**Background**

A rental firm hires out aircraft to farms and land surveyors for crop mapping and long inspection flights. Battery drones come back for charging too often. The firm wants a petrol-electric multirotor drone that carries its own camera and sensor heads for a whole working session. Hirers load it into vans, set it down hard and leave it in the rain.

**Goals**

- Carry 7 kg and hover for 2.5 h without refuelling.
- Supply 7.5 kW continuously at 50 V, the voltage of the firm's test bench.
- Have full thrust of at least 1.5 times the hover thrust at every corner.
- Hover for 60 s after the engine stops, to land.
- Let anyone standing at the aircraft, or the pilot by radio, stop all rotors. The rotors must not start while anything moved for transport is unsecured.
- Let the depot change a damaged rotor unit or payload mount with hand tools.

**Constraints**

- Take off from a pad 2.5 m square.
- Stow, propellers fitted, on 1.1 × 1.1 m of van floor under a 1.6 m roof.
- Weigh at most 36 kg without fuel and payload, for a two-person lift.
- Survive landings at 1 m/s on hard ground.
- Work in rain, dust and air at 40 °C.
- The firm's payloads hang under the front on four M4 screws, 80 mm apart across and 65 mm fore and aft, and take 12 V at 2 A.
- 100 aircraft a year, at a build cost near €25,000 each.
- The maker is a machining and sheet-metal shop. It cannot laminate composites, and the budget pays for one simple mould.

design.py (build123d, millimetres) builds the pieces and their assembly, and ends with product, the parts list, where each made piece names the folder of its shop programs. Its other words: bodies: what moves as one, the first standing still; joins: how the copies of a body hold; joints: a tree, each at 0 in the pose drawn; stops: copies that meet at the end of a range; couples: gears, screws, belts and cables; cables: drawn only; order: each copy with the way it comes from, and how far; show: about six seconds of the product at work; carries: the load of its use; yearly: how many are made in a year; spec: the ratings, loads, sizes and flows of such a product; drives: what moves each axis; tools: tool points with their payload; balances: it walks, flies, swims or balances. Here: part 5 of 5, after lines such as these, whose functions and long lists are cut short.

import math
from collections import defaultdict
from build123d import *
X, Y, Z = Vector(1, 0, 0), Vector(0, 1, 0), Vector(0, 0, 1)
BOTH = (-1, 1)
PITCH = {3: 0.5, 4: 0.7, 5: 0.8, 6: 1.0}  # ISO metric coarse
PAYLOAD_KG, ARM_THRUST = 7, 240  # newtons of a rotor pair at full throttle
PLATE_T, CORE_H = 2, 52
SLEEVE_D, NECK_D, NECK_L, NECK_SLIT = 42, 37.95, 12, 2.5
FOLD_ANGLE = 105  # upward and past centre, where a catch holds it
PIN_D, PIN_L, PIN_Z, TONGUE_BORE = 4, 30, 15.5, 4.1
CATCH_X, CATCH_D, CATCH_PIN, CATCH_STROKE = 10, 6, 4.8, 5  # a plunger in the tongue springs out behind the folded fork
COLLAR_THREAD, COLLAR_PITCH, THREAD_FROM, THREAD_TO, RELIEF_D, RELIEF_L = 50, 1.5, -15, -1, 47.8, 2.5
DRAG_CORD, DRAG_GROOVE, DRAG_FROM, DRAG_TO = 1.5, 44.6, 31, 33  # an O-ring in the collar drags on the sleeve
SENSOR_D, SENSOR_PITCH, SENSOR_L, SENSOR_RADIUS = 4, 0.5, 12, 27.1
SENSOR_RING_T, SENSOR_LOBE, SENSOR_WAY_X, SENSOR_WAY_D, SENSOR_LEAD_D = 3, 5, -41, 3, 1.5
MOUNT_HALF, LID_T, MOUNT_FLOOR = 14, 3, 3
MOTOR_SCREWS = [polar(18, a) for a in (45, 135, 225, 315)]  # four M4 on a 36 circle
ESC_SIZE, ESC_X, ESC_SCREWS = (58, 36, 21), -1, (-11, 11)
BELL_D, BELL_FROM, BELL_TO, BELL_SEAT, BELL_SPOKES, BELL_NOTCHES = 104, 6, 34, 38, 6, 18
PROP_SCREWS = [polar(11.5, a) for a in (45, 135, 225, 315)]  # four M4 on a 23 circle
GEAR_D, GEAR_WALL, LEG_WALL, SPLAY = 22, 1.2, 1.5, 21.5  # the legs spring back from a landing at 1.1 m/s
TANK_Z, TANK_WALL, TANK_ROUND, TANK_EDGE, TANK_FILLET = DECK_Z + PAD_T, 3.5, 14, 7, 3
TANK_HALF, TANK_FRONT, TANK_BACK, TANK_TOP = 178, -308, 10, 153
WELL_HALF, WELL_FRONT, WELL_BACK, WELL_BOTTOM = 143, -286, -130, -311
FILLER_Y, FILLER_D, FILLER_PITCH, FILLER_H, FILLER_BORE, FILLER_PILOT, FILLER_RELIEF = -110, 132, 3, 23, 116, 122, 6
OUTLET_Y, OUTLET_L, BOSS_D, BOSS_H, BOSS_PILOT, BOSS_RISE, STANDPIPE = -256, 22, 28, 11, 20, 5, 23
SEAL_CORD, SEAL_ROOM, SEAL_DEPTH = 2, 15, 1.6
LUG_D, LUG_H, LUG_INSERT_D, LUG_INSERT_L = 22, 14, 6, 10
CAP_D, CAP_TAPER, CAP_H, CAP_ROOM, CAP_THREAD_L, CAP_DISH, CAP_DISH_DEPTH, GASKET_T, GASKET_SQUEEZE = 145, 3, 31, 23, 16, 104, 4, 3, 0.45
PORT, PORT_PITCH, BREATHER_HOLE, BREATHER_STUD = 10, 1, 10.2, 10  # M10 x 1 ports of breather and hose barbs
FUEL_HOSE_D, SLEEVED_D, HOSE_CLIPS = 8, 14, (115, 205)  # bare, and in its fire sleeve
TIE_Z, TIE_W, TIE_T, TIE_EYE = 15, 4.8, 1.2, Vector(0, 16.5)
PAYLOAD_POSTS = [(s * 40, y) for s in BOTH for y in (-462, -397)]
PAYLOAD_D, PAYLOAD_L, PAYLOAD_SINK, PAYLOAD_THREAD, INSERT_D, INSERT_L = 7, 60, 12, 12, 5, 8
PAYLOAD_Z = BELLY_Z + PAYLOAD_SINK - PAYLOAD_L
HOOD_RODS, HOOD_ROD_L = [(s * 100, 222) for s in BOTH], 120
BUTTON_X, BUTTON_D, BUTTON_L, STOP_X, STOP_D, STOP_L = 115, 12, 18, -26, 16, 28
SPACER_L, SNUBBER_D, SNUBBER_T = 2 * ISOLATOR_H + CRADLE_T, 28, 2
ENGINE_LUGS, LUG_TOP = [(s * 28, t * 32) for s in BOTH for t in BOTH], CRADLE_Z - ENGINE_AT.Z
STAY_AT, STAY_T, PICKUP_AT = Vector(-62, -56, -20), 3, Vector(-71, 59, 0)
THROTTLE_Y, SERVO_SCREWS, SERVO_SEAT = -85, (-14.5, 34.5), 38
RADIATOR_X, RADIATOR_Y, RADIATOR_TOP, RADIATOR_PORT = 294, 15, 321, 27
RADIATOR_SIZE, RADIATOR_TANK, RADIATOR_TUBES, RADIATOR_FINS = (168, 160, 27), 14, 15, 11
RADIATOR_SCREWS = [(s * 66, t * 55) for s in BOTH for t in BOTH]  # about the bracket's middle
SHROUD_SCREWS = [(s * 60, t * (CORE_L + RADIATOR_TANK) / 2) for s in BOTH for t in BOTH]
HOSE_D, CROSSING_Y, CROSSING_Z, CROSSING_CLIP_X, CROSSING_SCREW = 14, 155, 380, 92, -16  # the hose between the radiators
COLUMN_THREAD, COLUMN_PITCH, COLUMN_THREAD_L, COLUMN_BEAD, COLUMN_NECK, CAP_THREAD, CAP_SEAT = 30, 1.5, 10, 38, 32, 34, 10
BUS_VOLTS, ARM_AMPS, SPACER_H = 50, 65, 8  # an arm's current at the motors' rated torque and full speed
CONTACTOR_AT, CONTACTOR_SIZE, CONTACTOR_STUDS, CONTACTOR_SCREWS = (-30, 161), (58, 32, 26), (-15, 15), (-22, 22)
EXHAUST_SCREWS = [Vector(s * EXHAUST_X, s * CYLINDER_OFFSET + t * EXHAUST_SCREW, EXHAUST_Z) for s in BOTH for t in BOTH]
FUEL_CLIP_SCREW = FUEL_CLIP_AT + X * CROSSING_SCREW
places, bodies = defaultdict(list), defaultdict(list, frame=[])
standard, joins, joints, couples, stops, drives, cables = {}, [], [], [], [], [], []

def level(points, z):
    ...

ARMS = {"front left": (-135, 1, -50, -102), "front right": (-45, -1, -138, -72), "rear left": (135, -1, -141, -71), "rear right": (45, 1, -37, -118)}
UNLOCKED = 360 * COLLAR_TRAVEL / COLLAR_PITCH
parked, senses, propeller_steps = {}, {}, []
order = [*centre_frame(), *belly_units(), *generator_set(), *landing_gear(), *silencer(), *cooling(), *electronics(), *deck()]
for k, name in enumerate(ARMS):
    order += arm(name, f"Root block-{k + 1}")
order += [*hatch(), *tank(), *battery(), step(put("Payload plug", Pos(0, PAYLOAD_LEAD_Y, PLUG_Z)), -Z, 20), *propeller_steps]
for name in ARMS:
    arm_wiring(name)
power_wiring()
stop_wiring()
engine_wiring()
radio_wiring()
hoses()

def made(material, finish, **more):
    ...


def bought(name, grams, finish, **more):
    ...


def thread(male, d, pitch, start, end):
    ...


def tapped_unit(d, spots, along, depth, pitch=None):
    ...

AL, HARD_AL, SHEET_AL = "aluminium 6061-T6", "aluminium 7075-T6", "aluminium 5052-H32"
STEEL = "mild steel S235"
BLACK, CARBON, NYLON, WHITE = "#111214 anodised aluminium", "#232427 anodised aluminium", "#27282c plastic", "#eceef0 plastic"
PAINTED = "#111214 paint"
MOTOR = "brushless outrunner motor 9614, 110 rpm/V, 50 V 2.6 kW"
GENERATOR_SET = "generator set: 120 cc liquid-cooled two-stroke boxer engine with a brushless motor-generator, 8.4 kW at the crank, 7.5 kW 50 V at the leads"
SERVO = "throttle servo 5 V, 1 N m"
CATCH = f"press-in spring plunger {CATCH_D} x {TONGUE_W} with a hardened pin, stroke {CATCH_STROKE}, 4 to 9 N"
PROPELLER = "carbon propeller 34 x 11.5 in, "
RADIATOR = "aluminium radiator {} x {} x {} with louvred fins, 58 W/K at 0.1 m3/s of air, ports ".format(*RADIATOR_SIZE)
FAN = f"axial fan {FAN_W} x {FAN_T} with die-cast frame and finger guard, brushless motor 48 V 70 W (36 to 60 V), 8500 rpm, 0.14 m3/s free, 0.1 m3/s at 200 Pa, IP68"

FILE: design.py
MADE = {
    "Top plate": made(AL, "#303236 anodised aluminium"), "Bottom plate": made(AL, CARBON), "Deck hatch": made(AL, "#303236 anodised aluminium"),
    **{name: made(AL, BLACK) for name in ("Left rail", "Right rail", "Short rail", "Front beam", "Rear beam", "Root block", "Clamp ring", "Motor mount", "Mount lid", "Motor post",
                                          "Propeller plate", "Leg socket", "Engine cradle", "Column clamp", "Column keeper", "Deck pillar", "Sensor ring")},
    **{name: made(HARD_AL, CARBON) for name in ("Front stub", "Rear stub", "Front arm tube", "Rear arm tube", "Leg", "Skid", "Brace")},
    **{name: made(SHEET_AL, BLACK) for name in ("Tank tab", "Radiator bracket", "Heat shield")},
    **{name: made("PA12", NYLON) for name in ("Brace tee", "Skid tee", "Left nose", "Right nose", "Battery hood", "Tank liner", "Tank clamp")},
    **{name: made("PA12", "#3a3538 plastic") for name in ("Antenna mast", "Puck mast")},
    "Payload post": made(AL, BLACK, threads=[thread(True, 4, PITCH[4], Z * 1.5, Z * INSERT_L)]),
    "Hinge root": made(HARD_AL, BLACK, threads=[thread(True, COLLAR_THREAD, COLLAR_PITCH, X * THREAD_FROM, X * THREAD_TO)]),
    "Hinge head": made(HARD_AL, BLACK),
    "Lock collar": made(HARD_AL, BLACK, threads=[thread(False, COLLAR_THREAD, COLLAR_PITCH, X * THREAD_FROM, X * (THREAD_TO + 2 * COLLAR_PITCH))]),
    "Tank": made("HDPE", WHITE), "Tank lug": made("HDPE", WHITE), "Outlet boss": made("HDPE", WHITE),
    "Filler neck": made("HDPE", WHITE, threads=[thread(True, FILLER_D, FILLER_PITCH, Z * (FILLER_RELIEF + 1), Z * (FILLER_H - 3))]),
    "Tank cap": made("HDPE", WHITE, threads=[thread(False, FILLER_D, FILLER_PITCH, Z * 2, Z * (2 + CAP_THREAD_L))]),
    "Cap gasket": made("rubber NBR", "black rubber"), "Tank pad": made("rubber NBR", "black rubber"), "Battery cushion": made("foam", "black rubber"), "Hatch gasket": made("foam", "black rubber"),
    "Tank guard": made(SHEET_AL, "aluminium"), "Fan shroud": made(SHEET_AL, "aluminium"),
    "Collar target": made(STEEL, "#17181a zinc steel"),
    "Nose lid": made(AL, "#4a4d51 anodised aluminium"),
    "Filler column": made(AL, BLACK, threads=[thread(False, COLUMN_THREAD, COLUMN_PITCH, Z * 0, Z * COLUMN_THREAD_L)]),
    "Column base": made(AL, "#c4c6c9 anodised aluminium", threads=[thread(True, COLUMN_THREAD, COLUMN_PITCH, Z * 3, Z * COLUMN_THREAD_L)]),
    "Power board": made("FR4", "green"), "Supply board": made("FR4", "green"),
}
BOUGHT = {
    "Motor stator": bought(MOTOR, 220, PAINTED, threads=tapped_unit(4, MOTOR_SCREWS, Z, 7)),
    "Motor winding": bought(MOTOR, 120, "copper"),
    "Motor bearing": bought(MOTOR, 10, "steel"),
    "Motor bell": bought(MOTOR, 190, PAINTED, threads=tapped_unit(4, [p + Z * BELL_SEAT for p in PROP_SCREWS], -Z, 8)),
    "Anticlockwise propeller": bought(PROPELLER + "anticlockwise", 120, "#3d3f44 plastic"),
    "Clockwise propeller": bought(PROPELLER + "clockwise", 120, "#3d3f44 plastic"),
    "Speed controller": bought("dual field-oriented speed controller 50 V, 2 x 80 A, CAN", 120, PAINTED, threads=tapped_unit(3, [(x, 0, 0) for x in ESC_SCREWS], Z, 6)),
    "Navigation lamp": bought("navigation lamp 5 V 1 W", 3, "#15201c plastic"),
    "Engine": bought(GENERATOR_SET, 4100, "#34353a paint", threads=[*tapped_unit(6, level(ENGINE_LUGS, LUG_TOP), -Z, 12), *tapped_unit(5, [*EXHAUST_SCREWS, STAY_AT], Z, 10),
                                                                    *tapped_unit(3, [(x, THROTTLE_Y, SERVO_SEAT) for x in SERVO_SCREWS], -Z, 9), *tapped_unit(4, [FUEL_CLIP_SCREW], Z, 7)]),
    "Generator winding": bought(GENERATOR_SET, 900, "copper"),
    "Generator rotor": bought(GENERATOR_SET, 1250, "aluminium"),
    "Throttle valve": bought(GENERATOR_SET, 12, "brass"),
    "Servo case": bought(SERVO, 55, "black plastic"), "Servo output": bought(SERVO, 3, "steel"),
    "Silencer": bought("two-chamber silencer with headers and stay for a 120 cc boxer engine", 650, "#2e2c2f paint"),
    "Isolator": bought("centre-bolted isolator bush 25 x 13, 45 Shore A, oil-resistant", 7, "black rubber", material="rubber NBR"),
    "Isolator sleeve": bought(f"spacer sleeve 10 x 6.4 x {SPACER_L}", 4, "aluminium", material="aluminium"),
    "Snubbing washer": bought(f"snubbing washer {SNUBBER_D} x 6.4 x {SNUBBER_T}", 9, "stainless steel", material="stainless steel 304"),
    "Generator controller": bought("generator controller with rectifier, starter drive, run relay and self-fed governor, 50 V 160 A", 720, PAINTED),
    "Ignition box": bought("twin ignition module with pick-up input, 12 V 0.8 A", 130, "aluminium"),
    "Thermostat": bought("three-port bypass thermostat 70 C, for 10 mm hose, with clips", 80, "#77797c paint"),
    **{f"{side} radiator": bought(RADIATOR + side.lower(), 290, PAINTED, material="aluminium", threads=[
        *tapped_unit(3, level(RADIATOR_SCREWS, 0), -Z, 7), *tapped_unit(3, [(x, RADIATOR_Y + y, -RADIATOR_SIZE[2]) for x, y in SHROUD_SCREWS], Z, 7),
        *[h for t in BOTH for h in tapped_unit(PORT, [(s * RADIATOR_PORT, RADIATOR_Y + t * RADIATOR_SIZE[1] / 2, -RADIATOR_SIZE[2] / 2)], -t * Y, 9, PORT_PITCH)]])
       for s, side in zip(BOTH, ("Left", "Right"))},
    "Fan frame": bought(FAN, 190, PAINTED, material="aluminium"), **{f"{side} fan": bought(FAN, 70, "black plastic") for side in ("Left", "Right")},
    "Hose wrap": bought(f"chafe sleeve for {HOSE_D} mm hose", 1, "black plastic"), "Cable tie": bought(f"cable tie {TIE_W} x 150", 1, "white plastic"),
    "Hose elbow": bought("swivel hose elbow M10x1 for 10 mm hose, with clip", 24, "aluminium", threads=[thread(True, PORT, PORT_PITCH, Z * 0, Z * -7)]),
    "Hose barb": bought("hose barb M10x1 for 10 mm hose, with clip", 6, "aluminium", threads=[thread(True, PORT, PORT_PITCH, Z * 0, Z * -7)]),
    "Pressure cap": bought("radiator cap 1.1 bar with its seal, M34x1.5", 50, "stainless steel", threads=tapped_unit(CAP_THREAD, [(0, 0, 0)], Z, CAP_SEAT, COLUMN_PITCH)),
    "Coolant pump": bought("brushless coolant pump 48 V 25 W (36 to 60 V), soft start, 5 L/min at 0.6 bar, 120 C, with band clip", 150, "black plastic"),
    "Fuel pump": bought("self-priming fuel pump 12 V 5 W with filter and band clip", 110, "black plastic"),
    "Breather": bought("tank breather valve M10x1", 5, "#e9e4cf plastic", threads=[thread(True, PORT, PORT_PITCH, Z * 0, Z * -BREATHER_STUD)]),
    "Tank outlet": bought("self-sealing bulkhead coupling M10x1 with its plug for 6 mm fuel hose, FKM seals", 14, "aluminium", material="aluminium",
                          threads=[thread(True, PORT, PORT_PITCH, Z * 0, Z * STANDPIPE)]),
    "Level sensor": bought("fuel level sensor 0 to 50 mbar, M10x1, 5 V, with plug", 24, "stainless steel", material="stainless steel 316", threads=[thread(True, PORT, PORT_PITCH, Z * 0, Z * STANDPIPE)]),
    "Fuel valve": bought("normally closed fuel solenoid valve 12 V 3 W with flow meter and band clip", 65, "black plastic"),
    **{f"{place} seal": {"bought": f"ORING {PORT}x{SEAL_CORD}", "material": "rubber NBR"} for place in ("Outlet", "Breather")},
    "Collar ring": {"bought": f"ORING {SLEEVE_D}x{DRAG_CORD}", "material": "rubber NBR"},
    "Hose clip": bought(f"twin clip for {GEAR_D} mm tube and {SLEEVED_D} mm hose", 4, "black plastic"),
    "Lead clip": bought("twin clip for 22 mm tube and 3 mm cable", 5, "black plastic"), "Crossing clip": bought("stand-off clip for 14 mm hose", 3, "black plastic"),
    "Cord grip": bought("strain relief bush 8 for 3 mm cable", 1, "black plastic"),
    "Deck socket": bought("keyed panel socket with anti-spark plug, two poles of 10 mm, 180 A continuous", 50, "black plastic"),
    "Battery": bought("lithium polymer battery 12S 4.4 Ah 70C with 200 A slow fuse, protection board, thermistor and two pairs of leads", 1300, "#24457a plastic"),
    "Flight controller": bought("flight controller 5 V 3 W with two supply inputs, two inertial units and barometer", 60, "#45474b paint"),
    "Positioning receiver": bought("dual-antenna RTK receiver 5 V 2 W", 80, "#45474b paint"),
    "Data radio": bought("data and video radio 12 to 60 V 6 W with a relay output for the remote stop", 70, "#45474b paint"),
    "Helical antenna": bought("helical GNSS antenna 30 x 56", 22, "#14171a plastic"),
    "Compass puck": bought("GNSS receiver and compass puck 5 V, CAN", 35, "white plastic"),
    "Paddle antenna": bought("paddle antenna 2.4 GHz with bulkhead stud M8x1", 22, "black plastic", threads=[thread(True, 8, 1, X * 0, X * -9)]),
    "Push button": bought("push button 12 mm, 36 V 2 A, IP67", 9, "black plastic", threads=[thread(True, BUTTON_D, 1, Z * 0, Z * -12)]),
    "Stop button": bought("latching mushroom stop button 16 mm with two contacts, 60 V 1 A, IP65", 20, "#b3261e plastic", threads=[thread(True, STOP_D, 1, Z * 0, Z * -13)]),
    "Contactor": bought("sealed latching contactor 60 V, 260 A continuous, 600 A for 30 s, with precharge, coil driver and auxiliary contact", 180, "black plastic",
                        threads=tapped_unit(4, [(x, 0, 0) for x in CONTACTOR_SCREWS], Z, 8)),
    "Power socket": bought("single-pole board post with keyed, latching right-angle plug, 120 A continuous", 16, "#e0701c plastic", material="brass"),
    "Main terminal": bought("board stud terminal M8 with nut and insulating cap, 300 A continuous", 30, "black plastic", material="brass"),
    "Arm plug": bought("keyed round connector pair 18 mm, two poles of 120 A and four signal pins", 26, "black plastic"),
    "Payload plug": bought("keyed payload plug, 12 V 2 A", 2, "#3f86b8 plastic"),
    **{f"{place} grommet": bought(f"rubber grommet 16 x 12 for a wall of {wall}", 1, "black rubber", material="rubber") for place, wall in (("Frame", PLATE_T), ("Mount", LID_T))},
    "Hinge pin": bought(f"heavy coiled spring pin ISO 8748 {PIN_D} x {PIN_L}", 2, "blackened steel", material="spring steel"),
    "Catch body": bought(CATCH, 1.2, "stainless steel", material="stainless steel 303"), "Catch pin": bought(CATCH, 1.6, "stainless steel", material="stainless steel 420"),
    "Lock sensor": bought(f"inductive proximity switch M{SENSOR_D}x{SENSOR_PITCH} x {SENSOR_L}, flush, 1 mm on steel, normally open, 5 V, IP67", 1, "stainless steel",
                          threads=[thread(True, SENSOR_D, SENSOR_PITCH, Z * 0, Z * -SENSOR_L)]),
    "Board standoff": {"bought": f"STANDOFF M3x{SPACER_H + PLATE_T}"},
    "Threaded insert": {"bought": f"INSERT M4x{INSERT_L}"}, "Lug insert": {"bought": f"INSERT M5x{LUG_INSERT_L}"},
    "Tapping screw": {"bought": "TAPPING 4.2x13", "finish": "blackened steel"},
    "Hood rod": {"bought": f"ROD M6x{HOOD_ROD_L}"},
    "Nut M6": {"bought": "ISO4032 M6"},
    "Wing nut": bought("self-locking wing nut M6 with nylon insert", 8, "stainless steel", threads=tapped_unit(6, [(0, 0, 0)], Z, 7.8)),
    "Sensor grommet": bought(f"rubber grommet for a {SENSOR_WAY_D} mm hole and a {SENSOR_LEAD_D} mm lead", 0.1, "black rubber", material="rubber"),
    "Thin nut M4": {"bought": f"ISO4035 M{SENSOR_D}x{SENSOR_PITCH}"},
    "Thin nut M8": {"bought": "ISO4035 M8x1"}, "Thin nut M10": {"bought": "ISO4035 M10x1"}, "Thin nut M12": {"bought": "ISO4035 M12x1"}, "Thin nut M16": {"bought": "ISO4035 M16x1"},
}
for name in ("Cap screw M4x20", "Button screw M5x6", "Cap screw M5x6"):  # on the propellers and the hinges
    standard[name]["finish"] = "stainless steel"
FOLDS, COLLARS, CATCHES = ([f"{name} {part}" for name in ARMS] for part in ("fold", "collar.turn", "catch"))

product = {
    "name": "Hybrid coaxial multirotor",
    "yearly": 100,
    "pieces": {**{name: {"folder": name.lower().replace(" ", "_"), **piece} for name, piece in MADE.items()}, **BOUGHT, **standard},
    "bodies": dict(bodies),
    "joins": joins,
    "joints": sorted(joints, key=lambda j: j["on"] != "frame"),
    "couples": couples,
    "stops": stops,
    "drives": drives,
    "tools": [{"on": "Payload post-1", "at": [0, (PAYLOAD_POSTS[0][1] + PAYLOAD_POSTS[1][1]) / 2, PAYLOAD_Z], "payload_kg": PAYLOAD_KG}],
    "balances": True,
    "cables": cables,
    "order": order,
    "show": [{"move": {**dict.fromkeys(COLLARS, UNLOCKED), **parked}, "seconds": 0.8},
             {"move": dict.fromkeys(FOLDS, FOLD_ANGLE), "seconds": 1.2},
             {"move": dict.fromkeys(CATCHES, CATCH_STROKE), "seconds": 0.2},
             {"move": dict.fromkeys(CATCHES, 0), "seconds": 0.2},
             {"move": dict.fromkeys(FOLDS, 0), "seconds": 1.2},
             {"move": dict.fromkeys(COLLARS, 0), "seconds": 0.8},
             {"move": {"throttle": 60, "crankshaft": 3600, "left fan": 2880, "right fan": 2880, **{j: 1800 * s for j, s in senses.items()}}, "seconds": 3, "steady": True}],
    "carries": [{"on": [f"Payload post-{k + 1}" for k in range(len(PAYLOAD_POSTS))], "newtons": 10 * PAYLOAD_KG}],
    "spec": {"grams": 32000,
             "volts": BUS_VOLTS, "watts": 7500,
             "loads": [{"on": f"Motor mount-{k}", "newtons": ARM_THRUST, "way": tuple(Z)} for k in (1, 3)],
             "flows": [{"of": "petrol", "bar": 0.05, "in": (0, FILLER_Y, TANK_Z + TANK_TOP), "out": (0, OUTLET_Y, TANK_Z + WELL_BOTTOM - BOSS_H - OUTLET_L + 8), "bore": 4}]},
}
